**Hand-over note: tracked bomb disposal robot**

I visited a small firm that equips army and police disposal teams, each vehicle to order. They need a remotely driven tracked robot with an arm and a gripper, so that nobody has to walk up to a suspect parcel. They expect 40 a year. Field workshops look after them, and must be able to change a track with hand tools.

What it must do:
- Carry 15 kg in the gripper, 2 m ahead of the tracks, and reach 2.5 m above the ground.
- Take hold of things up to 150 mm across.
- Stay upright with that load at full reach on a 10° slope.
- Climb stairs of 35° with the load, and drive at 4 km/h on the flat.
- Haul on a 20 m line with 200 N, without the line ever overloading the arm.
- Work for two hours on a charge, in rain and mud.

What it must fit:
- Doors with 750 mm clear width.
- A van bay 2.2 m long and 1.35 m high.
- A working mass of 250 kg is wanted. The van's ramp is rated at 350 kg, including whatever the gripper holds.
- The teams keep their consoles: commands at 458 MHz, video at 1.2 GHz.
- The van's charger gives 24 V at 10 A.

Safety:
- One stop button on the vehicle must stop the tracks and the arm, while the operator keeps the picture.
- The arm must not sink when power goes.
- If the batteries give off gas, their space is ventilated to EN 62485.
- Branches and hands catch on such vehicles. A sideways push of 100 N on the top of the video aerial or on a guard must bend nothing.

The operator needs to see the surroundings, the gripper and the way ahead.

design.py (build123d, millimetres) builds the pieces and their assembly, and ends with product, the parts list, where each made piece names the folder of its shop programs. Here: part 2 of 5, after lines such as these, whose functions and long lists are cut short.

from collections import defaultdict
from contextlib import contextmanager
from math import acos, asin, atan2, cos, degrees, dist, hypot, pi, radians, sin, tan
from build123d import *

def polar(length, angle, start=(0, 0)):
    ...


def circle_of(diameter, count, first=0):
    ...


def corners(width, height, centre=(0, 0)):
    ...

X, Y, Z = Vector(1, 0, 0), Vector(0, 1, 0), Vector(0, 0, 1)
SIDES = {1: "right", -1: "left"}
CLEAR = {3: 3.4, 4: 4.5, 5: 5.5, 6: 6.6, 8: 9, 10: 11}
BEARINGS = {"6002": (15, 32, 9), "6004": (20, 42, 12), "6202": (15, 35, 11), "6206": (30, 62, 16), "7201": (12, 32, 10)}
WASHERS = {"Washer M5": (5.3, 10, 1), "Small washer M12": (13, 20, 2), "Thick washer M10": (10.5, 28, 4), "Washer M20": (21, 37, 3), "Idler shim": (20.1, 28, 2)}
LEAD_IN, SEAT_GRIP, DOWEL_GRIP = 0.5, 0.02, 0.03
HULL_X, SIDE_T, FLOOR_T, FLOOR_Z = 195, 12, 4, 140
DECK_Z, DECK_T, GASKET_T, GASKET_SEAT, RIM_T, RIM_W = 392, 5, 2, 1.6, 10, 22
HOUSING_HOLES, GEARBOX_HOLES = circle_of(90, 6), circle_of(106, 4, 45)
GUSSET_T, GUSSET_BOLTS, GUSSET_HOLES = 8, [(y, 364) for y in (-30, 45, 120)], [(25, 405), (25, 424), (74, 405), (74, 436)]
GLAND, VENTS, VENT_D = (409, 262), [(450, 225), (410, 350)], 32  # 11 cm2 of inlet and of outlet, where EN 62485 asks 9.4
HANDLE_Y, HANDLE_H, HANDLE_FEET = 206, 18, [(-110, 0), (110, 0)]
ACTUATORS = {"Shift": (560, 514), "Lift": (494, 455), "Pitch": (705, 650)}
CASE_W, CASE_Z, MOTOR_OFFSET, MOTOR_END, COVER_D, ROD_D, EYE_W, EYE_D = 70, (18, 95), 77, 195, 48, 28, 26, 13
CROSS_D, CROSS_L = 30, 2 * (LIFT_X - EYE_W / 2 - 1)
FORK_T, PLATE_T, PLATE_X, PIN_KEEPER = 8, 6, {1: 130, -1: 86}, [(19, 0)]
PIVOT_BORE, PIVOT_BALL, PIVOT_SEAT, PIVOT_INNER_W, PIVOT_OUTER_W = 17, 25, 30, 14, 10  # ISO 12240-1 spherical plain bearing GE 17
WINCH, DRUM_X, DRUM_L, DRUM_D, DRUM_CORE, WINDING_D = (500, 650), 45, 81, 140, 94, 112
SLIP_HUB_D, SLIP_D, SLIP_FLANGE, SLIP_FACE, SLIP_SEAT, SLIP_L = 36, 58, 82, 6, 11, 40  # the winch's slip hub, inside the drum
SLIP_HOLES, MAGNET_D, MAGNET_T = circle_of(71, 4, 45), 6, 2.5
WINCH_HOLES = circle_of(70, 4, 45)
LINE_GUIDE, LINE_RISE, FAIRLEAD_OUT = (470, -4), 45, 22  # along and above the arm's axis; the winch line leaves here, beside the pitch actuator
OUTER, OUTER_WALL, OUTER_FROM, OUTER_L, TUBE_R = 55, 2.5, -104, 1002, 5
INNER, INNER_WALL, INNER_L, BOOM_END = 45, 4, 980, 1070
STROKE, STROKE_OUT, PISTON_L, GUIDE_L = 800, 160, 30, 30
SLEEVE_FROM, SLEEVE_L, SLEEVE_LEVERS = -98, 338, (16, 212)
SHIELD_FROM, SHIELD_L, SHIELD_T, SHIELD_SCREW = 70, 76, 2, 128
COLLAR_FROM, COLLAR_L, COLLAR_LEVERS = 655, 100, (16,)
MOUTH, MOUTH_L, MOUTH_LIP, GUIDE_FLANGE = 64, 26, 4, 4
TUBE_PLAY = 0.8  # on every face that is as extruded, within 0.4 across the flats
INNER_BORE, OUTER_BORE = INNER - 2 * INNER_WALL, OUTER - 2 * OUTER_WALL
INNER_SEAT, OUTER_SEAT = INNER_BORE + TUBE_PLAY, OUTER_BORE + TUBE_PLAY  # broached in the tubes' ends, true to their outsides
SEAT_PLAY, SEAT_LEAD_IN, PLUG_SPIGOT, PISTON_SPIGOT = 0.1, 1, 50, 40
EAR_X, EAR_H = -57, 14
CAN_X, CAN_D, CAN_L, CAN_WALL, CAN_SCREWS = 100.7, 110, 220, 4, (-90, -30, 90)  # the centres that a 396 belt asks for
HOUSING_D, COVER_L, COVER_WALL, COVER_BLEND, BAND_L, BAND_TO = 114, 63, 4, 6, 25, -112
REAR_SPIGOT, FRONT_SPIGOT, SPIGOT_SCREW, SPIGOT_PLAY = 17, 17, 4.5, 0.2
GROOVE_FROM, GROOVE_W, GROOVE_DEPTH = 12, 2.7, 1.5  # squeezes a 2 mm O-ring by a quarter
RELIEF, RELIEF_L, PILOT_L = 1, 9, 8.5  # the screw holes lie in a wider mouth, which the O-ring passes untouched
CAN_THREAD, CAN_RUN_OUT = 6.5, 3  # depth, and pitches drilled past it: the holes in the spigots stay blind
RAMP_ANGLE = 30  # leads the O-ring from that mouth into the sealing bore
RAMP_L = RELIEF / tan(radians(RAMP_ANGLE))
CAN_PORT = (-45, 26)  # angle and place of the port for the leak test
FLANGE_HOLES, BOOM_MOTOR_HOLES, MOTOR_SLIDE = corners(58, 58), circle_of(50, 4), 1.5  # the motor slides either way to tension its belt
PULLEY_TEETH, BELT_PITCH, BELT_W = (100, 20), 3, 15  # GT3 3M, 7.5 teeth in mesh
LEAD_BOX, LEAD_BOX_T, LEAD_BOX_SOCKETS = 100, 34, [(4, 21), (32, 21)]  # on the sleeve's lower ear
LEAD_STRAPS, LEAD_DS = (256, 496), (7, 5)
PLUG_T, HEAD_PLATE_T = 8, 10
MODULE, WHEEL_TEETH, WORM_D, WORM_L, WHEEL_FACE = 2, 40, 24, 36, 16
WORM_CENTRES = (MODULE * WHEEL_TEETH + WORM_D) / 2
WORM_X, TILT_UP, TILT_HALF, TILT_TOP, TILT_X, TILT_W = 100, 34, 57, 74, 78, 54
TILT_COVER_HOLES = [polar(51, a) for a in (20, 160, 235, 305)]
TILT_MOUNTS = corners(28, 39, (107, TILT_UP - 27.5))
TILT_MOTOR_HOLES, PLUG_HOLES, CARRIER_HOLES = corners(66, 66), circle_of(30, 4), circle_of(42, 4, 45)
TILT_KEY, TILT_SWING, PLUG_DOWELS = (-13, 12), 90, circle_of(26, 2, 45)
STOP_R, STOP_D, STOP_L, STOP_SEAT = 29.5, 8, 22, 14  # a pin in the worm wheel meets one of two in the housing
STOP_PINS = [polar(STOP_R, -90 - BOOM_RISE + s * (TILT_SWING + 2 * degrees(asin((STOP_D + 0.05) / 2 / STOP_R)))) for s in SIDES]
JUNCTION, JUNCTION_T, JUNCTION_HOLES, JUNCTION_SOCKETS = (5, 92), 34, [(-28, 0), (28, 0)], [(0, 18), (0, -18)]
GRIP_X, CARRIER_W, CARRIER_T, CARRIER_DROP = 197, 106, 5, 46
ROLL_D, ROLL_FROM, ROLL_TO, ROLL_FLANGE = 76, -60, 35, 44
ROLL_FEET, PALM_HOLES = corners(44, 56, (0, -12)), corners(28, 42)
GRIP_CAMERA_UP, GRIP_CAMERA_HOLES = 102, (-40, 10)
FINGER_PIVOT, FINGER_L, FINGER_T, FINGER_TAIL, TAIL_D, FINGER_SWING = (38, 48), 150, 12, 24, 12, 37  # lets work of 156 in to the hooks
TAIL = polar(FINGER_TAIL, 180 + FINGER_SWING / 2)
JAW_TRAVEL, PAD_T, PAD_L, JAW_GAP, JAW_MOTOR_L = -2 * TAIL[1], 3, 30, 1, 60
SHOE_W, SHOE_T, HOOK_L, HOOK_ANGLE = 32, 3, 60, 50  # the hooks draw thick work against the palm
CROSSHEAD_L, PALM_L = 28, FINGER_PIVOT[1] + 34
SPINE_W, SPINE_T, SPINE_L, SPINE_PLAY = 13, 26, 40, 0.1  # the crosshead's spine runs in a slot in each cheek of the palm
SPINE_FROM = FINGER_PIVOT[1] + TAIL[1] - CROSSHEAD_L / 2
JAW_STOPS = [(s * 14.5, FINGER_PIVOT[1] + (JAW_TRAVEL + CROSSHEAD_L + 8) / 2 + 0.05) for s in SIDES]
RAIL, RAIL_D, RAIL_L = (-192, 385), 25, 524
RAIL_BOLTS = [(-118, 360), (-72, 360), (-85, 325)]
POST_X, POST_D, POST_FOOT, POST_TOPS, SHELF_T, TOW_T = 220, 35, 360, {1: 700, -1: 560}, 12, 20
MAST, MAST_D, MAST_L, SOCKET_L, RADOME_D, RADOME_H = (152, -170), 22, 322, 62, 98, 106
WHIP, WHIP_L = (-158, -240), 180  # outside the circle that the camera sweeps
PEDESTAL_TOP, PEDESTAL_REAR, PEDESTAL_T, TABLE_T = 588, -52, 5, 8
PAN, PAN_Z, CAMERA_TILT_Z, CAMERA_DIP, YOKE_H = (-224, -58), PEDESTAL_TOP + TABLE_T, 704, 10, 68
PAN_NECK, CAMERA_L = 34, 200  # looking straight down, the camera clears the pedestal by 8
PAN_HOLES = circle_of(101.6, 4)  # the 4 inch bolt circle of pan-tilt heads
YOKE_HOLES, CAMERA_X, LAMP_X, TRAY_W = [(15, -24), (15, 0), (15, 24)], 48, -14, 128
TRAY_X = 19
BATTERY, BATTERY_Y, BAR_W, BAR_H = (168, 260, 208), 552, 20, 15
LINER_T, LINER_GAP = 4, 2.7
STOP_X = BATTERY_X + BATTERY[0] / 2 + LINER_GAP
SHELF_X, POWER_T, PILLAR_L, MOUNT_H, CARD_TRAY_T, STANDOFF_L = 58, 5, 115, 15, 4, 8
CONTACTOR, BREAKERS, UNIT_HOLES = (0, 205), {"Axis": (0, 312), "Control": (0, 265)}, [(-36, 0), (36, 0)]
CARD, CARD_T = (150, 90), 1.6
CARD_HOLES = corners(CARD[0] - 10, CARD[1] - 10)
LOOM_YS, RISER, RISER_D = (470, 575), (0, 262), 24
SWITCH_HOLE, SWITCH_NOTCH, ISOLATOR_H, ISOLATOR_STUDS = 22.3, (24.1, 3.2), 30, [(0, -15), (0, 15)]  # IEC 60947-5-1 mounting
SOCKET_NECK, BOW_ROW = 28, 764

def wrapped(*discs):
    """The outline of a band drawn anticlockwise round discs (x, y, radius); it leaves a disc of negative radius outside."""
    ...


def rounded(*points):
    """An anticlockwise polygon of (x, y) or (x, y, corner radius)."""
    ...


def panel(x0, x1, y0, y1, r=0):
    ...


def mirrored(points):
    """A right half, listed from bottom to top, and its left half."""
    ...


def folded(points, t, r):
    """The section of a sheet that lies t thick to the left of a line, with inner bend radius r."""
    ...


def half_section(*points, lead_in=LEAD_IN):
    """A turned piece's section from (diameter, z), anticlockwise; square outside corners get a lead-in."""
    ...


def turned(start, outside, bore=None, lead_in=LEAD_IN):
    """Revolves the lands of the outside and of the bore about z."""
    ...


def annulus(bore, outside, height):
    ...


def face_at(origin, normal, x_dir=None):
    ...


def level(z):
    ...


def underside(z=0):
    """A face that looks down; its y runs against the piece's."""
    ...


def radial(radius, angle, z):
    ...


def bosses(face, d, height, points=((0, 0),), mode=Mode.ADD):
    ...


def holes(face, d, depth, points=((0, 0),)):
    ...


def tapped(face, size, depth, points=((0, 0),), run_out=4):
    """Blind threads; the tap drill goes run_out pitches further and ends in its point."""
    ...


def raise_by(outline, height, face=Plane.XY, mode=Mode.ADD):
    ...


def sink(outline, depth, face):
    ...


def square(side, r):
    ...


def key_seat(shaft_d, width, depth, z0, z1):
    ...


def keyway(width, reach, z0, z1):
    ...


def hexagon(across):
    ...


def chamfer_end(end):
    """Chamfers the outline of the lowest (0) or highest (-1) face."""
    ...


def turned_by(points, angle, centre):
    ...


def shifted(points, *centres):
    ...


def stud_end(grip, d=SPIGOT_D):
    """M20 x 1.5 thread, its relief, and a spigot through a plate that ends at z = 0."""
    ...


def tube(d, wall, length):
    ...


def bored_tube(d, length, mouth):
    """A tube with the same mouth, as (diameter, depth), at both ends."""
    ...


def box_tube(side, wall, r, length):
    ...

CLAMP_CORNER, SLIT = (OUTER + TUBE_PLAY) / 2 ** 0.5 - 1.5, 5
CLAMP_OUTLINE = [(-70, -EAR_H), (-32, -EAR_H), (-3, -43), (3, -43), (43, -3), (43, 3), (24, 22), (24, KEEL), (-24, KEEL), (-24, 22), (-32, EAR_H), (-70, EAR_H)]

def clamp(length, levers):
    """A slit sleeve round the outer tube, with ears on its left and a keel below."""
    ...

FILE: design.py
EAR_FACE = face_at((CLAMP_OUTLINE[0][0], (EAR_H + SLIT / 2) / 2, LEAD_BOX - SLEEVE_FROM), -X, Z)


RIDGE = 46  # where the sleeve's upper flanks would meet


def shield_screw_faces(z, out=0):
    return [face_at((s * 20, 20 - RIDGE, z), (s, -1, 0)).offset(out) for s in SIDES]


def make_boom_sleeve():
    with BuildPart() as sleeve:
        add(clamp(SLEEVE_L, SLEEVE_LEVERS))
        tapped(EAR_FACE, 4, 10, UNIT_HOLES)
        for face in shield_screw_faces(SHIELD_SCREW - SLEEVE_FROM):
            holes(face, 4, 6)
    return sleeve.part


def make_sleeve_shield():
    """A rubbing plate over the sleeve's ridge."""
    with BuildPart() as shield:
        raise_by(folded([(28, 28 - RIDGE), (0, -RIDGE), (-28, 28 - RIDGE)], SHIELD_T, 3), SHIELD_L)
        for face in shield_screw_faces(SHIELD_SCREW - SHIELD_FROM, SHIELD_T):
            holes(face, CLEAR[4], SHIELD_T)
    return shield.part


def make_boom_collar():
    return clamp(COLLAR_L, COLLAR_LEVERS)


FLATS = (0, 90, 180, 270)
GUIDE_SEAT, INNER_SEATS = (OUTER_L, OUTER_L - GUIDE_L - 2), [(0, PISTON_SPIGOT + 2), (INNER_L, INNER_L - PLUG_SPIGOT - 2)]  # mouth and floor


def tube_seat(side, wall, mouth, floor):
    sink(square(side, TUBE_R - wall), mouth - floor, level(mouth))


def make_outer_tube():
    with BuildPart() as outer:
        box_tube(OUTER, OUTER_WALL, TUBE_R, OUTER_L)
        tube_seat(OUTER_SEAT, OUTER_WALL, *GUIDE_SEAT)
        for angle in FLATS:
            holes(radial(OUTER / 2, angle, OUTER_L - GUIDE_L / 2), 4.2, OUTER_WALL)
    return outer.part


def make_mouth_band():  # the tube's own wall is too thin to tap
    """Its origin is on the tube's mouth. Its screws peg the tube, and its lip shuts the guide's flange in."""
    lip = GUIDE_FLANGE + 0.2
    with BuildPart() as band:
        raise_by(square(MOUTH, TUBE_R + 4), MOUTH_L + lip + MOUTH_LIP, level(-MOUTH_L))
        sink(square(OUTER + TUBE_PLAY, TUBE_R), MOUTH_L + lip, level(lip))
        sink(square(INNER + 3, TUBE_R), MOUTH_LIP, level(lip + MOUTH_LIP))
        for angle in FLATS:
            holes(radial(MOUTH / 2, angle, -GUIDE_L / 2), 4, 5)
    return band.part


def make_tube_flange():
    t = OUTER_FROM - BAND_TO
    with BuildPart() as flange:
        raise_by(square(82, 14), t)
        holes(level(t), 26, t)
        holes(level(t), 5, t, FLANGE_HOLES)
    return flange.part


def make_inner_tube():
    with BuildPart() as inner:
        box_tube(INNER, INNER_WALL, TUBE_R, INNER_L)
        for seat in INNER_SEATS:
            tube_seat(INNER_SEAT, INNER_WALL, *seat)
        with Locations(*[radial(INNER / 2, angle, z) for angle in FLATS for z in (20, INNER_L - 35)]):
            CounterSinkHole(CLEAR[4] / 2, 4.5, INNER_WALL, 90)
    return inner.part


def make_front_guide():
    with BuildPart() as guide:
        raise_by(square(OUTER_SEAT - 2 * SEAT_PLAY, 4), -GUIDE_L)
        chamfer_end(0)
        raise_by(square(OUTER, TUBE_R), GUIDE_FLANGE)
        sink(square(INNER + TUBE_PLAY, TUBE_R), GUIDE_L + GUIDE_FLANGE, level(GUIDE_FLANGE))
        for angle in FLATS:
            holes(radial(OUTER / 2, angle, -GUIDE_L / 2), 5, 6)  # clear of the screws' tips
    return guide.part


def make_piston():
    with BuildPart() as piston:
        raise_by(square(OUTER_BORE - TUBE_PLAY, 4), -PISTON_L)
        raise_by(square(INNER_SEAT - SEAT_PLAY, 3), PISTON_SPIGOT)
        chamfer_end(0)
        chamfer_end(-1)
        holes(level(PISTON_SPIGOT), 22, PISTON_SPIGOT + PISTON_L)
        holes(level(PISTON_SPIGOT), 30.1, PISTON_SPIGOT)
        for angle in FLATS:
            holes(radial(INNER / 2, angle, 20), CLEAR[4], 9)
    return piston.part


def make_screw_steady():
    with BuildPart() as steady:
        turned(0, [(INNER_BORE - TUBE_PLAY, 14)], [(12.1, 14)])
    return steady.part


def housing_outline(inset=0):
    return wrapped((0, 0, HOUSING_D / 2 - inset), (CAN_X, 0, HOUSING_D / 2 - inset))


def cover_screw_faces(inset, z):
    return [face_at((x, s * (HOUSING_D / 2 - inset), z), s * Y) for s in SIDES for x in (8, CAN_X - 40)]


CAN_BORE = CAN_D - 2 * CAN_WALL
CAN_SEAL = CAN_BORE + 1  # bored
CAN_MOUTH = CAN_SEAL + 2 * RELIEF
CAN_PILOT, CAN_NOSE, CAN_ROOT = CAN_MOUTH - SPIGOT_PLAY, CAN_SEAL - SPIGOT_PLAY, CAN_SEAL - 2 * GROOVE_DEPTH
MOTOR_SLOTS = [(CAN_X, 0, 25.1), *((CAN_X + x, y, CLEAR[5]) for x, y in BOOM_MOTOR_HOLES)]


def make_bulkhead():
    front, nose = REAR_SPIGOT + BAND_L, COVER_WALL + SPIGOT_PLAY / 2
    _, seat, width = BEARINGS["7201"]
    with BuildPart() as bulkhead:
        raise_by(housing_outline(nose), REAR_SPIGOT)
        raise_by(housing_outline(nose - RELIEF), -PILOT_L, level(REAR_SPIGOT))
        raise_by(housing_outline(), BAND_L, level(REAR_SPIGOT))
        bosses(level(front), CAN_PILOT, PILOT_L, [(CAN_X, 0)])
        bosses(level(front), CAN_NOSE, FRONT_SPIGOT, [(CAN_X, 0)])
        holes(level(front + FRONT_SPIGOT), 84, front + FRONT_SPIGOT - 8, [(CAN_X, 0)])
        for x, y, d in MOTOR_SLOTS:
            sink(wrapped((x - MOTOR_SLIDE, y, d / 2), (x + MOTOR_SLIDE, y, d / 2)), 8, level(8))
        sink(housing_outline() - housing_outline(COVER_WALL + GROOVE_DEPTH), GROOVE_W, level(REAR_SPIGOT - GROOVE_FROM))
        with Locations((CAN_X, 0, front + GROOVE_FROM)):
            add(annulus(CAN_ROOT, CAN_D, GROOVE_W), mode=Mode.SUBTRACT)
        holes(level(front), 26, front)
        holes(underside(), seat, 2 * width)
        holes(level(front), CLEAR[5], front, FLANGE_HOLES)
        for face in cover_screw_faces(nose - RELIEF, REAR_SPIGOT - SPIGOT_SCREW):
            tapped(face, 4, 8, run_out=CAN_RUN_OUT)
        for angle in CAN_SCREWS:
            tapped(Plane(Pos(CAN_X, 0) * radial(CAN_PILOT / 2, angle, front + SPIGOT_SCREW).location), 4, CAN_THREAD, run_out=CAN_RUN_OUT)
    return bulkhead.part


def make_bearing_plate():
    with BuildPart() as plate:
        raise_by(square(74, 8), 3)
        holes(level(3), 27, 3)
        holes(level(3), CLEAR[5], 3, FLANGE_HOLES)
    return plate.part


def make_belt_cover():
    with BuildPart() as cover:
        raise_by(housing_outline(), COVER_L)
        fillet(cover.edges().group_by(Axis.Z)[0], COVER_BLEND)
        sink(housing_outline(COVER_WALL), COVER_L - COVER_WALL, level(COVER_L))
        sink(housing_outline(COVER_WALL - RELIEF), RELIEF_L, level(COVER_L))
        extrude(level(COVER_L - RELIEF_L) * -housing_outline(COVER_WALL - RELIEF), amount=RAMP_L + 1, taper=RAMP_ANGLE, mode=Mode.SUBTRACT)
        for face in cover_screw_faces(0, COVER_L - SPIGOT_SCREW):
            holes(face, CLEAR[4], COVER_WALL)
        holes(face_at((CAN_X / 2, HOUSING_D / 2, COVER_BLEND + 2), Y), 3, COVER_WALL)  # drain
    return cover.part


def make_motor_can():
    mouth = [(CAN_MOUTH, 0), (CAN_MOUTH, RELIEF_L), (CAN_SEAL, RELIEF_L + RAMP_L), (CAN_SEAL, FRONT_SPIGOT + 2), (CAN_BORE, FRONT_SPIGOT + 2)]
    with BuildPart() as can:
        bored_tube(CAN_D, CAN_L, mouth)
        for angle in CAN_SCREWS:
            for z in (SPIGOT_SCREW, CAN_L - SPIGOT_SCREW):
                holes(radial(CAN_D / 2, angle, z), CLEAR[4], CAN_WALL + 1)
        holes(radial(CAN_D / 2, *CAN_PORT), 5, CAN_WALL + 1)
    return can.part


def make_can_lid():
    spigot = [(CAN_NOSE, -GROOVE_FROM - GROOVE_W), (CAN_ROOT, -GROOVE_FROM), (CAN_NOSE, -PILOT_L), (CAN_PILOT, 0)]
    with BuildPart() as lid:
        turned(-FRONT_SPIGOT, [*spigot, (CAN_D, 5)], [(80, -1), (16, 5)])
        for angle in CAN_SCREWS:
            tapped(radial(CAN_PILOT / 2, angle, -SPIGOT_SCREW), 4, CAN_THREAD, run_out=CAN_RUN_OUT)
    return lid.part


# Head


def downward(points):
    return [(x, -up) for x, up in points]


def make_head_plug():
    with BuildPart() as plug:
        raise_by(square(INNER_SEAT - SEAT_PLAY, 3), -PLUG_SPIGOT)
        chamfer_end(0)
        raise_by(square(50, TUBE_R), PLUG_T)
        tapped(level(PLUG_T), 6, 18, turned_by(PLUG_HOLES, 45, (0, 0)))
        holes(level(PLUG_T), 6 - DOWEL_GRIP, 12, turned_by(PLUG_DOWELS, -45, (0, 0)))
        for angle in FLATS:
            tapped(radial((INNER_SEAT - SEAT_PLAY) / 2, angle, -35), 4, 10)
    return plug.part


WORM_AT = (WORM_X, -TILT_UP - WORM_CENTRES)


def make_head_plate():
    top = level(HEAD_PLATE_T)
    with BuildPart() as plate:
        raise_by(rounded((-36, -130, 10), (143, -130, 10), (143, 24, 8), (45, 24, 10), (0, 42, 14), (-36, 10, 14)), HEAD_PLATE_T)
        holes(top, 6 + DOWEL_GRIP, HEAD_PLATE_T, PLUG_DOWELS)
        holes(top, 25.3, HEAD_PLATE_T, [WORM_AT])
        holes(top, 5, HEAD_PLATE_T, shifted(TILT_MOTOR_HOLES, WORM_AT))
        holes(top, CLEAR[6], HEAD_PLATE_T, PLUG_HOLES + downward(TILT_MOUNTS))
        holes(top, 4, HEAD_PLATE_T, downward(shifted(JUNCTION_HOLES, JUNCTION)))
    return plate.part


WORM_CAP_HOLES = corners(31, 31)
WORM_NIPPLE = face_at((0, TILT_TOP, WORM_X - TILT_X), Y)


def make_tilt_housing():
    """Its origin is on the tilt axis, which lies along z; x runs along the boom."""
    _, seat, width = BEARINGS["6004"]
    front = face_at((TILT_HALF, WORM_CENTRES, WORM_X - TILT_X), X)
    with BuildPart() as housing:
        raise_by(rounded((-TILT_HALF, -TILT_HALF), (TILT_HALF, -TILT_HALF, 45), (TILT_HALF, TILT_TOP), (-TILT_HALF, TILT_TOP)), TILT_W)
        holes(underside(), 90, TILT_W - width - 3)
        holes(level(TILT_W), 36, TILT_W)
        holes(level(TILT_W), seat - SEAT_GRIP, width)
        holes(front, BEARINGS["6002"][1] - SEAT_GRIP, 2 * TILT_HALF)
        tapped(underside(), 4, 10, downward(TILT_COVER_HOLES))
        tapped(front, 4, 9, WORM_CAP_HOLES)
        holes(level(TILT_W), STOP_D - DOWEL_GRIP, width + 3, STOP_PINS)
        holes(WORM_NIPPLE, 6, 10)
        for x, up in TILT_MOUNTS:
            tapped(face_at((-TILT_HALF, up - TILT_UP, x - TILT_X), -X), 6, 14)
    return housing.part


def make_tilt_cover():
    _, seat, width = BEARINGS["6004"]
    with BuildPart() as cover:
        turned(-3, [(89.94, 0), (112, 5), (54, 15)], [(36, 15 - width), (seat - SEAT_GRIP, 15)])
        holes(level(5), CLEAR[4], 5, downward(TILT_COVER_HOLES))
    return cover.part


def make_worm_cap():
    with BuildPart() as cap:
        raise_by(square(43, 5), 5)
        holes(underside(), 26, 1.5)
        holes(level(5), CLEAR[4], 5, WORM_CAP_HOLES)
    return cap.part


WORM_LEAD, WORM_ROOT, WORM_TIP = pi * MODULE, WORM_D - 2.5 * MODULE, WORM_D + 2 * MODULE
WORM_GAP = WORM_LEAD / 2 - 2.5 * MODULE * tan(radians(20)) + 0.2  # at the root, with backlash


def make_worm():
    start, rise, seat = -4 * WORM_LEAD, 5, TILT_HALF - BEARINGS["6002"][2] - 0.05
    flank = WORM_GAP / 2 + rise * tan(radians(20))
    gap = Face(Wire.make_polygon([(WORM_ROOT / 2 + r, 0, start + z) for r, z in ((0, -WORM_GAP / 2), (rise, -flank), (rise, flank), (0, WORM_GAP / 2))]))
    turn = Solid.sweep(gap, Edge.make_helix(WORM_LEAD, WORM_LEAD, WORM_D / 2, (0, 0, start)), is_frenet=True)
    with BuildPart() as worm:
        turned(-TILT_HALF, [(15, -seat), (WORM_ROOT - 0.6, -WORM_L / 2), (WORM_TIP, WORM_L / 2), (WORM_ROOT - 0.6, seat), (15, TILT_HALF)])
        for k in range(8):
            add(Pos(0, 0, k * WORM_LEAD) * turn, mode=Mode.SUBTRACT)
        sink(panel(-9, 9, -2.55, 2.55), 7, underside(-TILT_HALF))  # takes the motor's tang
    return worm.part


def wheel_gap():
    """An involute tooth gap on +y, wrapped round the worm's axis with the worm's lead."""
    r, pressure = MODULE * WHEEL_TEETH / 2, radians(20)

    def half_angle(radius):
        roll = acos(min(r * cos(pressure) / radius, 1))
        return degrees(pi / 2 / WHEEL_TEETH + 0.24 / r - tan(pressure) + pressure + tan(roll) - roll)

    right, left = ([polar(q, 90 + s * half_angle(q)) for q in (r - 1.25 * MODULE, r, r + 1.25 * MODULE)] for s in (-1, 1))
    gap = Face(Wire([Edge.make_three_point_arc(*right), Edge.make_line(right[2], left[2]), Edge.make_three_point_arc(*reversed(left)), Edge.make_line(left[0], right[0])]))
    worm, wrap = Plane((0, WORM_CENTRES, 0), x_dir=-Y, z_dir=X).location, 1 / 3
    swept = Solid.sweep(worm.inverse() * gap, Edge.make_helix(WORM_LEAD, wrap * WORM_LEAD, WORM_D / 2), is_frenet=True)
    return worm * Pos(0, 0, -wrap * WORM_LEAD / 2) * Rot(Z=-180 * wrap) * swept


HUB_FROM, HUB_TO = TILT_X - 3 - WORM_X, TILT_X + TILT_W - BEARINGS["6004"][2] - WORM_X


def make_worm_wheel():
    """Throated, so that it bears along lines: 190 MPa under the payload and 280 at the peak torque."""
    gap, face = wheel_gap(), WHEEL_FACE / 2
    with BuildPart() as wheel:
        turned(HUB_FROM, [(28, HUB_FROM + 8), (38, -face), (MODULE * (WHEEL_TEETH + 3), face), (38, HUB_TO - 5), (28, HUB_TO)], [(20, HUB_TO)], lead_in=0)
        Torus(WORM_CENTRES, WORM_D / 2 - MODULE, mode=Mode.SUBTRACT)
        add([Rot(Z=360 * (k + 0.5) / WHEEL_TEETH) * gap for k in range(WHEEL_TEETH)], mode=Mode.SUBTRACT)
        keyway(6, 12.8, HUB_FROM, HUB_TO)
        holes(level(face), STOP_D - DOWEL_GRIP, STOP_SEAT, [(0, -STOP_R)])
    return wheel.part


CARRIER_X = GRIP_X - CARRIER_W / 2


def make_tilt_shaft():
    collar, face = TILT_X + TILT_W - WORM_X, CARRIER_X - WORM_X
    with BuildPart() as shaft:
        turned(HUB_FROM - 11.5, [(19.99, collar), (25, collar + 2), (56, face), (16, face + 4)])
        holes(level(face), 6, face - collar - 2, CARRIER_HOLES)
        tapped(underside(HUB_FROM - 11.5), 8, 16)
        key_seat(20, 6, 3.5, *TILT_KEY)  # DIN 6885 A 6 x 6
    return shaft.part


def make_tilt_washer():
    with BuildPart() as washer:
        bosses(Plane.XY, 26, 3)
        holes(level(3), 8.5, 3)
    return washer.part


def make_wrist_carrier():
    """Its origin is where the roll axis crosses the tilt axis."""
    x, floor = CARRIER_W / 2, -CARRIER_DROP - CARRIER_T
    section = folded([(-x, 32), (-x, floor), (x, floor), (x, GRIP_CAMERA_UP + 32)], CARRIER_T, 7)
    with BuildPart() as carrier:
        raise_by(section, ROLL_TO - ROLL_FROM, Plane.XZ.offset(-ROLL_TO))
        holes(Plane.YZ.offset(CARRIER_T - x), 16.2, CARRIER_T)
        holes(Plane.YZ.offset(x), CLEAR[6], CARRIER_W, CARRIER_HOLES)  # the driver passes the far wall
        holes(Plane.YZ.offset(x), CLEAR[5], CARRIER_T, [(y, GRIP_CAMERA_UP) for y in GRIP_CAMERA_HOLES])
        holes(level(-CARRIER_DROP), CLEAR[5], CARRIER_T, ROLL_FEET)
    return carrier.part


# Gripper; z runs along the tool from the roll flange and the fingers swing in x


def make_palm():
    x, z = FINGER_PIVOT
    with BuildPart() as palm:
        raise_by(wrapped(*mirrored([(14, -21, 8), (x + 8, -10, 4), (x + 8, 10, 4), (14, 21, 8)])), 10)
        raise_by(panel(-x - 12, x + 12, -14, 14, 4), PALM_L)
        sink(panel(-60, 60, -FINGER_T / 2 - 0.4, FINGER_T / 2 + 0.4), PALM_L - 20, level(PALM_L))
        sink(wrapped((0, SPINE_FROM, SPINE_W / 2), (0, PALM_L + 8, SPINE_W / 2)), 28, Plane.XZ.offset(14))
        holes(level(20), 10, 20)
        holes(level(20), CLEAR[3], 20, [(-11, 0), (11, 0)])
        holes(level(10), CLEAR[5], 10, PALM_HOLES)
        holes(Plane.XZ.offset(14), 8 - DOWEL_GRIP, 28, [(-x, z), (x, z), *JAW_STOPS])  # tight on ISO 2338 pins
    return palm.part


def make_crosshead():
    """Its spine takes the payload's 13 N m into the palm at 4 MPa, so the spindle only pushes and pulls."""
    waist, notch, end = (SPINE_W - SPINE_PLAY) / 2, TAIL_D / 2 + 0.2, CROSSHEAD_L / 2
    root = waist + 0.5
    with BuildPart() as nut:
        outline = [(18, -end, 1), (18, -notch, 1), (root, -notch, 3.5), (root, notch, 3.5), (18, notch, 1), (18, end, 1), (waist, end, 3.5), (waist, SPINE_L - end)]
        raise_by(rounded(*mirrored(outline)), FINGER_T, level(-FINGER_T / 2))
        raise_by(panel(-waist, waist, -end, SPINE_L - end), SPINE_T, level(-SPINE_T / 2))
        holes(face_at((0, end, 0), Y), 8, CROSSHEAD_L)
        holes(face_at((0, SPINE_L - end, 0), Y), CLEAR[8], SPINE_L - CROSSHEAD_L)
    return nut.part


PAD_X = JAW_GAP / 2 + PAD_T - FINGER_PIVOT[0]
SHOE_BEND = (PAD_X, FINGER_L - PAD_L - 4)
SHOE_LINE = [(PAD_X, FINGER_L), SHOE_BEND, polar(HOOK_L, HOOK_ANGLE - 90, SHOE_BEND)]


def make_finger():
    """Its origin is the pivot; the round tail lies in the crosshead."""
    bend, knuckle = polar(SHOE_T / cos(radians(HOOK_ANGLE / 2)), HOOK_ANGLE / 2, SHOE_BEND), polar(SHOE_T, HOOK_ANGLE, polar(4, HOOK_ANGLE - 90, SHOE_LINE[2]))
    with BuildPart() as finger:
        with BuildSketch():
            add(rounded((10, 0), (knuckle[0] + 15, knuckle[1] + 4, 20), (PAD_X + 14, FINGER_L - 24, 10), (PAD_X + 9, FINGER_L, 2), (PAD_X + SHOE_T, FINGER_L),
                        (*bend, SHOE_T + 1), (*knuckle, 5), (-10, 0)))
            Circle(12)
            add(wrapped((0, 0, 7), (*TAIL, 3.5)))
            with Locations(TAIL):
                Circle(TAIL_D / 2)
            Circle(8.1 / 2, mode=Mode.SUBTRACT)
        extrude(amount=FINGER_T / 2, both=True)
    return finger.part


def make_finger_shoe():
    with BuildPart() as shoe:
        raise_by(folded(SHOE_LINE, SHOE_T, SHOE_T + 1), SHOE_W, level(-SHOE_W / 2))
    return shoe.part


def jaw_pad(length):
    with BuildPart() as pad:
        raise_by(panel(-length / 2, length / 2, -SHOE_W / 2, SHOE_W / 2, 1), PAD_T)
    return pad.part


def make_finger_pad():
    return jaw_pad(PAD_L)


def make_hook_pad():
    return jaw_pad(HOOK_L - 8)


# Stern


def make_rear_rail():
    with BuildPart() as rail:
        tube(RAIL_D, 3, RAIL_L)
    return rail.part


def make_rail_collar():
    with BuildPart() as collar:
        turned(-5, [(RAIL_D + 4, 5)], [(RAIL_D + 0.3, 5)])
    return collar.part


def make_rail_arm():
    with BuildPart() as arm:
        raise_by(wrapped((*RAIL, 22), (*RAIL_BOLTS[2], 14), (*RAIL_BOLTS[1], 14)), PLATE_T)
        holes(level(PLATE_T), RAIL_D + 0.3, PLATE_T, [RAIL])
        holes(level(PLATE_T), CLEAR[8], PLATE_T, RAIL_BOLTS)
    return arm.part


def make_tow_lug():
    with BuildPart() as lug:
        raise_by(wrapped((-16, -14, 6), (32, -14, 6), (8, 62, 29)), TOW_T)
        holes(level(TOW_T), RAIL_D + 0.3, TOW_T)
        holes(level(TOW_T), 10, TOW_T, [(8, 58)])
    return lug.part


def post(side):
    with BuildPart() as upright:
        tube(POST_D, 3, POST_TOPS[side] - POST_FOOT)
        holes(radial(POST_D / 2, 0, RAIL[1] - POST_FOOT), RAIL_D, POST_D)
    return upright.part


def make_mast_post():
    return post(1)


def make_whip_post():
    return post(-1)


def make_mast_shelf():
    with BuildPart() as shelf:
        raise_by(wrapped((POST_X, RAIL[0], 21), (*MAST, 20)), SHELF_T)
        holes(level(SHELF_T), 20.3, SHELF_T, [MAST])
    return shelf.part


def make_whip_shelf():
    centre = (-POST_X, RAIL[0])
    with BuildPart() as shelf:
        raise_by(wrapped((*centre, 21), (*WHIP, 16)), SHELF_T)
        raise_by(wrapped((*polar(-72, 32, WHIP), 6), (*polar(80, 32, WHIP), 6)), SHELF_T)  # ground-plane radials
        holes(level(SHELF_T), 12, SHELF_T, [WHIP])
    return shelf.part


def make_mast_socket():
    start, end = stud_end(SHELF_T)
    with BuildPart() as socket:
        turned(start, [*end, (34, SOCKET_L - 12), (29, SOCKET_L)], [(0, 12), (MAST_D + 0.2, SOCKET_L)])
        holes(level(12), 11, 12 - start)
    return socket.part


def make_mast():
    with BuildPart() as mast:
        tube(MAST_D, 2, MAST_L)
    return mast.part


def make_antenna_base():
    with BuildPart() as base:
        turned(-22, [(32, -8), (RADOME_D, 6), (RADOME_D - 6.2, 18)], [(MAST_D + 0.2, 0), (16, 18)])
        for angle in (30, 150, 270):
            tapped(radial(RADOME_D / 2 - 3.1, angle, 12), 3, 7)
    return base.part


def make_radome():
    with BuildPart() as radome:
        revolve(half_section((RADOME_D - 6, 0), (RADOME_D, 0), (RADOME_D, RADOME_H - 3), (RADOME_D - 2, RADOME_H - 1), (RADOME_D - 6, RADOME_H),
                             (0, RADOME_H), (0, RADOME_H - 4), (RADOME_D - 6, RADOME_H - 4)), Axis.Z)
        for angle in (30, 150, 270):
            holes(radial(RADOME_D / 2, angle, 6), CLEAR[3], 4)
    return radome.part

def accessory_points():
    """Tapped points on the pedestal's side and back, stopped with screws."""
    return [(Plane.YZ.offset(PEDESTAL_T - HULL_X), [*((-25 + 24 * k, 508) for k in range(4)), *corners(48, 98, (-1, 527)), (-25, 545), (95, 555)]),
            (Plane.XZ.offset(-PEDESTAL_REAR), corners(26, 26, (-240, 555)))]


def make_pedestal():
    x, foot = PEDESTAL_T - HULL_X, DECK_Z + 4
    with BuildPart() as pedestal:
        raise_by(folded([(-278, PEDESTAL_REAR), (x, PEDESTAL_REAR), (x, 120)], PEDESTAL_T, 7), PEDESTAL_TOP - foot, level(foot))
        sink(rounded((104, foot), (125, foot), (125, 545), (60, 505, 10)), PEDESTAL_T, Plane.YZ.offset(x))
        sink(rounded((-280, foot), (-228, foot), (-280, 490)), PEDESTAL_T, Plane.XZ.offset(-PEDESTAL_REAR))
        holes(Plane.YZ.offset(x), CLEAR[6], PEDESTAL_T, GUSSET_HOLES)
        for face, points in accessory_points():
            holes(face, 5, PEDESTAL_T, points)
    return pedestal.part


def make_pedestal_top():
    with BuildPart() as top:
        raise_by(wrapped((*PAN, 62), (-192, 114, 8), (-250, 114, 8)), TABLE_T)
        holes(level(TABLE_T), 6, TABLE_T, shifted(PAN_HOLES, PAN))
    return top.part


HOOD_SCREWS, HOOD_H = (-45, 45), 64


def make_camera_tray():
    x = TRAY_W / 2
    with BuildPart() as tray:
        raise_by(folded([(TRAY_X - x, 26), (TRAY_X - x, 0), (TRAY_X + x, 0), (TRAY_X + x, 26)], 3, 4), 130, Plane.XZ.offset(-65))
        holes(level(3), CLEAR[5], 3, YOKE_HOLES + [(u, y) for u in (CAMERA_X, LAMP_X) for y in (-50, 50)])
        holes(Plane.YZ.offset(TRAY_X + x), 3, TRAY_W, [(y, 18) for y in HOOD_SCREWS])
    return tray.part


def make_camera_hood():
    x = TRAY_W / 2 + 2
    with BuildPart() as hood:
        raise_by(folded([(TRAY_X + x, 8), (TRAY_X + x, HOOD_H), (TRAY_X - x, HOOD_H), (TRAY_X - x, 8)], 2, 2), 120, Plane.XZ.offset(-60))
        raise_by(panel(TRAY_X + 8 - x, TRAY_X - 2, -100, -50, 5), -2, level(HOOD_H))  # peak over the lamp
        sink(panel(HOOD_SCREWS[0] + 7, HOOD_SCREWS[1] - 7, 0, HOOD_H - 13, 2), 2, Plane.YZ.offset(TRAY_X + x))  # leaves two straps
        for y in (-20, 20):  # windows over the camera
            sink(panel(CAMERA_X - 18, CAMERA_X + 22, y - 12, y + 12, 2), 2, level(HOOD_H))
        holes(Plane.YZ.offset(TRAY_X + x), CLEAR[3], 2 * x, [(y, 18) for y in HOOD_SCREWS])
    return hood.part


def card():
    with BuildPart() as board:
        raise_by(panel(-CARD[0] / 2, CARD[0] / 2, -CARD[1] / 2, CARD[1] / 2), CARD_T)
        holes(level(CARD_T), 3.2, CARD_T, CARD_HOLES)
    return board.part


def make_axis_card():
    return card()


def make_boom_card():
    return card()


def make_control_card():
    return card()


# Standard parts

CAP_HEADS = {3: (5.5, 2.5), 4: (7, 3), 5: (8.5, 4), 6: (10, 5), 8: (13, 6), 10: (16, 8)}
BUTTON_HEADS = {3: (5.7, 2), 4: (7.6, 2.5), 5: (9.5, 3), 6: (10.5, 4), 8: (14, 5)}
NUTS = {"Lock nut M6": (6, 10, 5.2, 7), "Lock nut M8": (8, 13, 6.8, 9.2), "Lock nut M10": (10, 16, 8.4, 11.4), "Lock nut M12": (12, 18, 10.8, 14.4),
        "Thin nut M20": (20, 30, 10, 10), "Thin nut M24": (24, 36, 12, 12), "Panel nut M22": (22, 28, 6, 6), "Panel nut M32": (32, 38, 6, 6)}
SCREW_STANDARDS = {"Cap screw": "ISO4762", "Button screw": "ISO7380", "Countersunk screw": "ISO10642", "Hex bolt": "ISO4017", "Set screw": "ISO4026"}


def screw_size(name):
    kind, size = name.split(" M")
    return (kind, *map(int, size.split("x")))


def make_screw(name):
    kind, d, length = screw_size(name)
    shank = [(0, -length), (0.8 * d, -length), (d, 0.1 * d - length)]
    with BuildPart() as screw:
        if kind == "Cap screw":
            (head, key), top = CAP_HEADS[d], d
            crown = [(d, 0), (head, 0), (head, 0.9 * d), (0.9 * head, top)]
        elif kind == "Button screw":
            (head, key), top = BUTTON_HEADS[d], 0.55 * d
            crown = [(d, 0), (head, 0), (0.9 * head, 0.22 * d), (0.5 * head, top)]
        elif kind == "Countersunk screw":
            key, top, crown = BUTTON_HEADS[d][1], 0, [(d, -0.62 * d), (2.24 * d, 0)]
        else:
            key, top, crown = d / 2, 0, [(d, 0)]
        revolve(half_section(*shank, *crown, (0, top), lead_in=0), Axis.Z)
        if kind == "Hex bolt":
            raise_by(hexagon(CAP_HEADS[d][0]), 0.65 * d)
        else:
            sink(hexagon(key), 0.42 * d, level(top))
    return screw.part


def make_nut(name):
    d, across, height, total = NUTS[name]
    with BuildPart() as nut:
        raise_by(hexagon(across), height)
        bosses(Plane.XY, 0.92 * across, total)
        holes(level(total), d, total)
    return nut.part


def make_washer(name):
    with BuildPart() as washer:
        add(annulus(*WASHERS[name]))
    return washer.part


def make_grease_nipple():
    with BuildPart() as nipple:
        revolve(half_section((0, -5.5), (6, -5.5), (6, 3), (4.6, 5.5), (6.5, 7), (6.5, 8), (4, 10), (0, 10), lead_in=0), Axis.Z)
        raise_by(hexagon(7), 3)
    return nipple.part


def make_shoulder_screw():
    with BuildPart() as screw:
        turned(-56, [(10, -40), (EYE_D - 0.03, 0), (18, 9)])
        sink(hexagon(6), 5, level(9))
    return screw.part


def make_bearing_ring(number, outer):
    bore, outside, width = BEARINGS[number]
    split = bore + 0.32 * (outside - bore)
    with BuildPart() as ring:
        turned(0, [(outside if outer else split, width)], [(split + 0.1 if outer else bore, width)], lead_in=0.3)
    return ring.part


def make_pivot_ring(outer):
    with BuildPart() as ring:
        if outer:
            turned(-PIVOT_OUTER_W / 2, [(PIVOT_SEAT, PIVOT_OUTER_W / 2)], lead_in=0.3)
            Sphere(PIVOT_BALL / 2 + 0.03, mode=Mode.SUBTRACT)
        else:
            Sphere(PIVOT_BALL / 2)
            Box(PIVOT_SEAT, PIVOT_SEAT, PIVOT_INNER_W, mode=Mode.INTERSECT)
            holes(level(PIVOT_INNER_W / 2), PIVOT_BORE, PIVOT_INNER_W)
    return ring.part


def make_shaft_seal():
    with BuildPart() as seal:
        revolve(half_section((40, 0), (44, 0), (44, 5), (58, 5), (58, 0), (62, 0), (62, 7), (40, 7)), Axis.Z)
    return seal.part


def make_key(width, height, length):
    with BuildPart() as key:
        with BuildSketch(Plane.YZ):
            SlotOverall(length - 0.1, width - 0.02, rotation=90)
        extrude(amount=height)
    return key.part


def make_battery_rod():
    with BuildPart() as rod:
        bosses(Plane.XY, 8, -226)
    return rod.part


def make_pillar(size, across, length, stud):
    with BuildPart() as pillar:
        raise_by(hexagon(across), length)
        bosses(Plane.XY, size, -stud)
        holes(level(length), size, 2 * size)
    return pillar.part


def make_rubber_mount():
    with BuildPart() as mount:
        turned(-10, [(6, 0), (20, MOUNT_H)])
        holes(level(MOUNT_H), 6, 10)
    return mount.part


MOUNT_TOP = 6


def make_tie_mount():
    """The cable lies along x; its tie passes under the bridge."""
    with BuildPart() as mount:
        raise_by(square(19, 3), 1.5)
        raise_by(panel(-5, 5, -2.5, 2.5), MOUNT_TOP)
        sink(panel(-3, 3, -3, 3), 3, level(4.5))
    return mount.part


def make_tube_plug(d):
    with BuildPart() as plug:
        turned(-9, [(d - 5.8, 0), (d, 3)], lead_in=1)
    return plug.part


def make_gland():
    with BuildPart() as gland:
        turned(-8, [(16, 0), (15.2, 5.5), (21.2, 25)], lead_in=1)
        raise_by(hexagon(19), 3.5)
        holes(level(25), 8, 33)
    return gland.part


def make_vent():
    """Air passes its bore and the louvres round the rim of its hood."""
    with BuildPart() as vent:
        turned(-SIDE_T - 7, [(VENT_D, 0), (42, 16)], lead_in=1)
        holes(level(13), 27, SIDE_T + 20)
        for angle in range(0, 360, 60):
            sink(panel(-5, 5, -4.8, 4.8), 12, radial(22, angle, 8))
    return vent.part


def make_grommet():
    with BuildPart() as grommet:
        turned(-2, [(RISER_D + 3, 0), (RISER_D, CARD_TRAY_T), (RISER_D + 6, CARD_TRAY_T + 2)], [(RISER_D - 6, CARD_TRAY_T + 2)])
    return grommet.part


def make_cable_bush():
    with BuildPart() as bush:
        turned(-10, [(11.4, 0), (15, 2)], [(7.4, 2)])
    return bush.part


def make_o_ring(bore):
    with BuildPart() as ring:
        Torus(bore / 2 + 1, 1)
    return ring.part


def make_cover_ring():
    path = housing_outline(COVER_WALL + GROOVE_DEPTH / 2).outer_wire()
    with BuildPart() as ring:
        with BuildSketch(Plane(path @ 0, z_dir=path % 0)):
            Circle(1)
        sweep(path=path)
    return ring.part


def o_ring_groove(bore=22):
    """Holds an O-ring against the panel."""
    add(annulus(bore, bore + 2 * GROOVE_W, GROOVE_DEPTH), mode=Mode.SUBTRACT)


def make_gasket_washer():
    with BuildPart() as washer:
        tube(12, 2.8, GASKET_SEAT)
    return washer.part


def make_saddle_washer():
    """Its origin is on the axis of the bar that it lies on."""
    with BuildPart() as washer:
        turned(CROSS_D / 2 - 4, [(24, CROSS_D / 2 + 3)], [(10.5, CROSS_D / 2 + 3)], lead_in=0)
        holes(Plane.YZ.offset(13), CROSS_D, 26)
    return washer.part


def make_fairlead():
    """The winch line runs through it along y."""
    with BuildPart() as eye:
        turned(0, [(24, 6)], lead_in=1)
        with Locations((0, 0, FAIRLEAD_OUT)):
            Torus(18, 3.5, rotation=(90, 0, 0))
    return eye.part


LEADS_ON_TUBE = [(s * d / 2, -(OUTER + d) / 2) for s, d in zip(SIDES, LEAD_DS)]


def make_lead_strap():
    """Round the outer tube and both coiled leads."""
    r = LEAD_DS[0] / 2
    discs = [(*p, TUBE_R) for p in circle_of((OUTER - 2 * TUBE_R) * 2 ** 0.5, 4, -45)] + [(s * r, LEADS_ON_TUBE[0][1], r) for s in (-1, 1)]
    with BuildPart() as strap:
        raise_by(wrapped(*[(x, y, radius + 1.2) for x, y, radius in discs]), 9, level(-4.5))
        sink(wrapped(*discs), 9, level(4.5))
    return strap.part


def make_mast_tie():
    with BuildPart() as tie:
        add(annulus(MAST_D, MAST_D + 2.6, 4.8))
        raise_by(panel(MAST_D / 2 + 0.5, MAST_D / 2 + 6, -4, 4, 1), 4.8)
    return tie.part


def make_hatch_handle():
    (left, _), (right, _) = HANDLE_FEET
    with BuildPart() as handle:
        raise_by(folded([(right + 6, 0), (right + 6, HANDLE_H + 12), (left - 6, HANDLE_H + 12), (left - 6, 0)], 12, 6), 14, Plane.XZ.offset(-7))
        fillet([edge for edge in handle.faces().filter_by(Axis.Y).edges() if edge.center().Z > 1], 4)
        holes(underside(), 6, 14, HANDLE_FEET)
    return handle.part


def make_clamp_lever():
    with BuildPart() as lever:
        turned(-2 * EAR_H, [(8, 0), (15, 22), (21, 52)], lead_in=1)
        raise_by(wrapped((0, 45, 7), (110, 53, 4)), 13, Plane.XZ.offset(-6.5))
    return lever.part


def pulley_tip(teeth):
    return teeth * BELT_PITCH / pi - 0.76


def pulley_rim(teeth):
    bosses(Plane.XY, pulley_tip(teeth), BELT_W + 1)
    holes(level(BELT_W + 1), 1.8, BELT_W + 1, circle_of(pulley_tip(teeth) - 0.5, teeth))


def make_screw_pulley():
    with BuildPart() as pulley:
        pulley_rim(PULLEY_TEETH[0])
        bosses(Plane.XY, 18, 26)
        holes(level(26), 12, 26)
        keyway(4, 7.8, 0, 26)
    return pulley.part


def make_motor_pulley():
    with BuildPart() as pulley:
        pulley_rim(PULLEY_TEETH[1])
        bosses(Plane.XY, 23, -1)
        bosses(level(BELT_W + 1), 20, 8)
        holes(level(24), 8, 25)
        holes(radial(10, 0, 20), 4, 8)
    return pulley.part


def make_toothed_belt():  # its teeth lie in the pulleys' grooves
    large, small = (pulley_tip(teeth) / 2 for teeth in PULLEY_TEETH)
    with BuildPart() as belt:
        raise_by(wrapped((0, 0, large + 1.5), (CAN_X, 0, small + 1.5)), BELT_W)
        sink(wrapped((0, 0, large), (CAN_X, 0, small)), BELT_W, level(BELT_W))
    return belt.part


SCREW_END = 939


def make_lead_screw():
    """z runs from the bulkhead's rear face."""
    with BuildPart() as screw:
        turned(-39, [(10, -25), (12, 20), (17, 48), (20, SCREW_END), (12, SCREW_END + 13), (10, SCREW_END + 27)])
        key_seat(12, 4, 2.5, -22, -6)
    return screw.part


def make_lead_nut():
    with BuildPart() as nut:
        turned(0, [(30, 40)], [(20.1, 40)])
        for angle in FLATS:
            holes(radial(15, angle, 20), 4, 6)
    return nut.part


# Bought units


def make_actuator_case(name):
    """z runs from the rear eye to the rod and the eye's pin lies along x."""
    motor = (-MOTOR_OFFSET, 0) if name == "Pitch" else (0, MOTOR_OFFSET)
    (z0, z1), cover, r = CASE_Z, ACTUATORS[name][1], CASE_W / 2
    with BuildPart() as case:
        raise_by(wrapped((0, 0, r - 4), (*motor, r)), z1 - z0, level(z0))
        fillet(case.edges().group_by(Axis.Z)[0], 6)
        raise_by(wrapped((0, 0, r - 2), (*motor, r + 2)), 8, level(z0 + 36))  # joint of the gearcase halves
        with Locations(motor):
            add(Solid.revolve(half_section((0, z1), (64, z1), (64, MOTOR_END - 16), (66, MOTOR_END - 16), (66, MOTOR_END - 4), (58, MOTOR_END), (0, MOTOR_END)), 360, Axis.Z))
        turned(z1, [(COVER_D + 8, z1 + 26), (COVER_D, cover - 14), (COVER_D + 2, cover)], lead_in=1)
        bosses(level(z0), 9, -3, shifted(corners(36, 36), motor))
        if name == "Shift":
            bosses(level(z0), 18, -3, [motor, (0, MOTOR_OFFSET - 26)])  # plugs over the hand drive and the idler gear
            for s in SIDES:
                bosses(face_at((s * (r - 3), MOTOR_OFFSET - 16, z0 + 40), s * X, Z), 6, 4, [(-16, 0), (16, 0)])  # screws of the end switches
        if name == "Lift":
            with Locations((*motor, z1 + 50)):
                add(annulus(62.4, 66, 1), mode=Mode.SUBTRACT)  # joint of the motor's shell
        raise_by(wrapped((0, 0, 13), (12, z0, 1), (-12, z0, 1)), EYE_W, Plane.YZ.offset(-EYE_W / 2))
        holes(Plane.YZ.offset(EYE_W / 2), EYE_D + 0.05, EYE_W)
        holes(level(cover), ROD_D + 0.2, cover - z0 - 20)
    return case.part


def make_actuator_rod(name):
    with BuildPart() as rod:
        turned(CASE_Z[0] + 22 - ACTUATORS[name][0], [(ROD_D, -22), (EYE_W, 14)], lead_in=1)
        holes(Plane.YZ.offset(EYE_W / 2), EYE_D + 0.05, EYE_W)
    return rod.part


def make_drive_motor():
    """z is the output axis, from the hull side's inner face; the motor lies along x."""
    along = face_at((0, 0, -56), X)
    with BuildPart() as motor:
        turned(-86, [(90, -10), (120, 0)], lead_in=1)
        bosses(along, 56, 60)
        bosses(along.offset(58), 100, 185)
        bosses(along.offset(243), 84, 40)  # brake
        bosses(along.offset(283), 50, 17)  # encoder
        holes(Plane.XY, 44.2, 62)
        holes(Plane.XY, CLEAR[6], 10, GEARBOX_HOLES)
    return motor.part


def make_drive_output():
    with BuildPart() as sleeve:
        turned(-62, [(44, -7)], [(25, -7)])
        keyway(8, 15.8, -62, -7)
    return sleeve.part


WINCH_L = PLATE_X[-1] + DRUM_X - 2


def make_winch_motor():
    with BuildPart() as motor:
        turned(0, [(88, 14), (78, 56), (94, 64), (88, 98), (104, WINCH_L)], lead_in=1.5)
        bosses(level(56), 6, -3, circle_of(85, 6, 30))  # the gearbox's screws
        holes(level(WINCH_L), 20.1, 20)
        holes(level(WINCH_L - 10), 26.1, 10)
        holes(underside(), 6, 12, WINCH_HOLES)
    return motor.part


def make_winch_shaft():
    with BuildPart() as shaft:
        turned(-20, [(26, -10), (19.98, 42)])
        key_seat(20, 6, 3.5, 10, 35)
    return shaft.part


def make_slip_hub():
    with BuildPart() as hub:
        turned(0, [(SLIP_HUB_D, 14), (SLIP_D - 10, 26), (SLIP_HUB_D, SLIP_L)], [(20, SLIP_L)], lead_in=0)
        keyway(6, 12.8, 0, SLIP_L)
    return hub.part


def make_slip_flange():
    with BuildPart() as flange:
        turned(0, [(SLIP_D, SLIP_FACE), (SLIP_FLANGE, SLIP_SEAT), (SLIP_D, SLIP_L)], [(SLIP_HUB_D + 0.1, 14), (SLIP_D - 9, 26), (SLIP_HUB_D + 0.1, SLIP_L)])
        holes(level(SLIP_SEAT), CLEAR[5], SLIP_SEAT - SLIP_FACE, SLIP_HOLES)
    return flange.part


def make_drum_magnet():
    with BuildPart() as magnet:
        bosses(Plane.XY, MAGNET_D, -MAGNET_T)
    return magnet.part


SENSOR_OUT = 38


def make_drum_sensor():
    """Reads the magnet in the drum's web, through the drum pin, so its count holds when the hub slips."""
    with BuildPart() as sensor:
        turned(-35, [(10, -22), (12, 14), (13, 30), (8, SENSOR_OUT)])
        raise_by(hexagon(17), 5, level(14))
    return sensor.part


def make_winch_line():
    turns, width = 24, DRUM_L - 8
    crest = [(WINDING_D - 1 * (1 - k % 2), k * width / turns / 2) for k in range(2 * turns + 1)]
    with BuildPart() as line:
        revolve(half_section((DRUM_CORE, 0), *crest, (DRUM_CORE, width), lead_in=0), Axis.Z)
    return line.part


def make_boom_motor():
    with BuildPart() as motor:
        turned(-3, [(25, 0), (80, 132), (52, 160)])
        holes(underside(-3), 8.1, 23)
        holes(underside(), 5, 10, BOOM_MOTOR_HOLES)
    return motor.part


def make_boom_motor_shaft():
    with BuildPart() as shaft:
        turned(-35, [(7.99, 20)])
        sink(panel(3.5, 5, -4, 4), 26, underside(-35))
    return shaft.part


def make_tilt_motor():
    """z points aft from the head plate."""
    with BuildPart() as motor:
        turned(-3, [(25, 0), (74, 52), (80, 68), (62, 71), (20, 77)], lead_in=1)
        raise_by(square(80, 7), 7)
        holes(level(7), CLEAR[5], 7, TILT_MOTOR_HOLES)
        holes(underside(-3), 12.1, 18)
    return motor.part


def make_tilt_motor_shaft():
    with BuildPart() as shaft:
        turned(0.5 - HEAD_PLATE_T, [(12, 15)])
        raise_by(panel(-5, 5, -2.5, 2.5), -7, level(1 - HEAD_PLATE_T))
    return shaft.part


def make_junction_box():
    with BuildPart() as box:
        raise_by(panel(-22, 22, -36, 36, 5), JUNCTION_T)
        raise_by(panel(-34, 34, -8, 8, 4), 4)
        holes(level(4), CLEAR[4], 4, JUNCTION_HOLES)
        holes(level(JUNCTION_T), 14, 10, JUNCTION_SOCKETS)
    return box.part


LEAD_BOX_FACE = Plane.YZ.offset(28)


def make_lead_box():
    """x runs along the boom and y points down."""
    with BuildPart() as box:
        add(footed_unit(panel(-28, 28, -10, 46, 2), LEAD_BOX_T))
        holes(LEAD_BOX_FACE, 14, 10, LEAD_BOX_SOCKETS)
    return box.part


def make_roll_motor():
    with BuildPart() as motor:
        bosses(level(ROLL_FROM), ROLL_D, ROLL_TO - ROLL_FROM)
        fillet(motor.edges().group_by(Axis.Z)[0], 12)
        raise_by(panel(-29, 29, 15, CARRIER_DROP), 72, level(-48))
        holes(level(ROLL_TO), 44.2, 72)
        for x, z in ROLL_FEET:
            holes(face_at((x, CARRIER_DROP, z), Y), 5, 10)
    return motor.part


def make_roll_flange():
    with BuildPart() as flange:
        turned(ROLL_TO - 72, [(44, ROLL_TO + 0.5), (64, ROLL_FLANGE)], [(35, ROLL_FLANGE)])
        holes(level(ROLL_FLANGE), 5, 8.5, PALM_HOLES)
    return flange.part


def make_jaw_motor():
    with BuildPart() as motor:
        turned(-JAW_MOTOR_L, [(32, 0)])
        holes(Plane.XY, 8.1, 10)
        holes(Plane.XY, 3, 7, [(-11, 0), (11, 0)])
    return motor.part


def make_jaw_spindle():
    with BuildPart() as spindle:
        turned(-10, [(8, 72)])
    return spindle.part


def make_gripper_camera():
    """It looks along z and is held by its +x side."""
    with BuildPart() as camera:
        raise_by(panel(-27, 27, -28, 28, 5), 95, level(ROLL_FROM))
        turned(ROLL_TO, [(42, ROLL_TO + 14)], [(34, ROLL_TO + 14)])
        sink(square(48, 4) - square(46, 3), 1, underside(ROLL_FROM))  # joint of the connector plate
        bosses(underside(ROLL_FROM), 5.5, 2, corners(36, 36))  # its screws
        holes(Plane.YZ.offset(27), 5, 10, [(0, z) for z in GRIP_CAMERA_HOLES])
    return camera.part


def make_pan_base():
    with BuildPart() as base:
        turned(0, [(118, 5), (80, PAN_NECK)], lead_in=1)
        holes(level(5), CLEAR[6], 5, PAN_HOLES)
        holes(level(PAN_NECK), 30.1, 14)
    return base.part


def make_pan_body():
    up, foot = CAMERA_TILT_Z - PAN_Z, PAN_NECK + 1
    outline = rounded(*mirrored([(46, foot, 10), (46, up + 44, 26)]))
    with BuildPart() as body:
        raise_by(outline, 100, Plane.YZ.offset(-54))
        fillet(body.faces().filter_by(Axis.X).edges(), 5)
        sink(panel(-50, 50, 0, up + 50) - Face(outline.outer_wire().offset_2d(-0.8)), 1, Plane.YZ.offset(34))  # joint of the side cover
        cover = face_at((-9, -46, (foot + up + 28) / 2), -Y)
        raise_by(panel(-36, 36, -37, 37, 8), 2, cover)
        bosses(cover, 6, 4, corners(58, 60))  # the cover's screws
        bosses(level(PAN_NECK - 14), 30, 16)
        holes(face_at((46, 0, up), X), 24.1, 20)
    return body.part


def make_tilt_yoke():
    with BuildPart() as yoke:
        raise_by(wrapped((0, 0, 40), (30, YOKE_H - 4, 4), (-30, YOKE_H - 4, 4)), 9, Plane.YZ.offset(47))
        raise_by(panel(-20, 56, -34, 34, 3), -8, level(YOKE_H))
        bosses(Plane.YZ.offset(26), 24, 22)
        bosses(Plane.YZ.offset(56), 58, 5)
        bosses(Plane.YZ.offset(61), 6, 2, circle_of(44, 4, 45))  # the hub cap's screws
        holes(level(YOKE_H), 5, 8, YOKE_HOLES)
    return yoke.part


def make_overview_camera():
    """It stands on z = 0 and looks along -y."""
    with BuildPart() as camera:
        raise_by(panel(-27, 27, 4, 56, 4), CAMERA_L, Plane.XZ.offset(-CAMERA_L / 2))
        for y in (-68, 68):  # joints of the end caps
            sink(panel(-30, 30, 0, 60) - panel(-26.2, 26.2, 4.8, 55.2, 3.2), 1, Plane.XZ.offset(y))
        for y in (-20, 20):  # catches of the lid
            raise_by(panel(y - 7, y + 7, 27, 45, 2), 3, Plane.YZ.offset(27))
        raise_by(panel(-12, 12, -58, 58, 3), 4)
        sink(panel(-24, 24, 7, 53, 2), 14, Plane.XZ.offset(CAMERA_L / 2))
        bosses(Plane.XZ.offset(CAMERA_L / 2 - 14), 34, 6, [(0, 30)])
        holes(underside(), 5, 10, [(0, -50), (0, 50)])
    return camera.part


def make_lamp():
    with BuildPart() as lamp:
        with Locations(face_at((0, 0, 30), -Y)):
            add(Solid.revolve(half_section((0, -60), (40, -60), (44, 50), (54, 70), (54, 86), (0, 86)), 360, Axis.Z))
        raise_by(panel(-8, 8, -58, 58, 3), 14)
        holes(underside(), 5, 10, [(0, -50), (0, 50)])
    return lamp.part


def make_lamp_glass():
    with BuildPart() as glass:
        revolve(half_section((0, 0), (50, 0), (48, 3), (30, 6), (0, 7)), Axis.Z)
    return glass.part


def make_nose_camera():
    with BuildPart() as camera:
        turned(-18, [(20, 0), (36, 22)], lead_in=1)
        holes(level(22), 24, 3)
        o_ring_groove()
    return camera.part


def make_whip():
    with BuildPart() as whip:
        revolve(half_section((0, -14), (12, -14), (12, 0), (22, 0), (22, 14), (15, 16), (15, 32), (9, 34), (5, 75), (4, WHIP_L), (0, WHIP_L)), Axis.Z)
    return whip.part


def make_video_antenna():
    with BuildPart() as antenna:
        turned(-12, [(16, 0), (64, 6), (40, 80)], lead_in=1)
    return antenna.part


def make_deck_socket():
    with BuildPart() as socket:
        turned(-SOCKET_NECK, [(20, 0), (30, 3), (19, 14)])
        holes(level(14), 14, 10)
        o_ring_groove()
    return socket.part


def make_socket_cap():
    with BuildPart() as cap:
        turned(-9, [(14, 0), (22, 5)], lead_in=1)
    return cap.part


PLUG_L = 52


def make_cable_plug():
    with BuildPart() as plug:
        revolve(half_section((0, -9), (14, -9), (14, 0), (24, 0), (24, 16), (19, 18), (19, 34), (12, PLUG_L), (0, PLUG_L)), Axis.Z)
    return plug.part


SWITCH_RING = 28


def switch_key():
    """Lies in the notch of the deck's hole."""
    raise_by(panel(0, SWITCH_NOTCH[0] - SWITCH_HOLE / 2 - 0.3, -1.5, 1.5), DECK_T - 0.5, level(-DECK_T))


def make_isolator():
    floor = -DECK_T - ISOLATOR_H
    with BuildPart() as switch:
        raise_by(panel(-24, 24, -32, 32, 8), ISOLATOR_H, level(floor))
        turned(-DECK_T, [(22, 12)])
        switch_key()
        bosses(level(floor), 8, -16, ISOLATOR_STUDS)
    return switch.part


def make_isolator_knob():
    """Its bezel screws onto the switch's neck."""
    with BuildPart() as knob:
        turned(0, [(44, 6)])
        raise_by(square(42, 8), 18, level(6))
        raise_by(panel(-6, 6, -22, 22, 4), 10, level(24))
        holes(underside(), 22, 14)
        o_ring_groove(SWITCH_RING)
    return knob.part


def make_stop_button():
    with BuildPart() as button:
        turned(-36, [(22, 0), (38, 6), (16, 12), (30, 22)], lead_in=1)
        switch_key()
        o_ring_groove(SWITCH_RING)
    return button.part


def make_battery_liner():
    x, y = STOP_X, BAR_W / 2
    with BuildPart() as liner:
        raise_by(folded([(-x, y + 18), (-x, y), (x, y), (x, y + 18)], LINER_T, 4), SIDE_T)
    return liner.part


BATTERY_POSTS, POST_PAD, POST_STUD = [(0, -100), (0, 100)], 6, 14


def make_battery():
    w, length, h = BATTERY
    with BuildPart() as battery:
        raise_by(panel(-w / 2, w / 2, -length / 2, length / 2, 6), h)
        bosses(level(h), 18, POST_PAD, BATTERY_POSTS)
        bosses(level(h), 6, POST_PAD + POST_STUD, BATTERY_POSTS)
        sink(panel(-40, 40, -42, 42, 8), 14, level(h))  # room for the fingers under the handle
        raise_by(folded([(50, h), (50, h + 20), (-50, h + 20), (-50, h)], 6, 4), 20, Plane.YZ.offset(-10))
    return battery.part
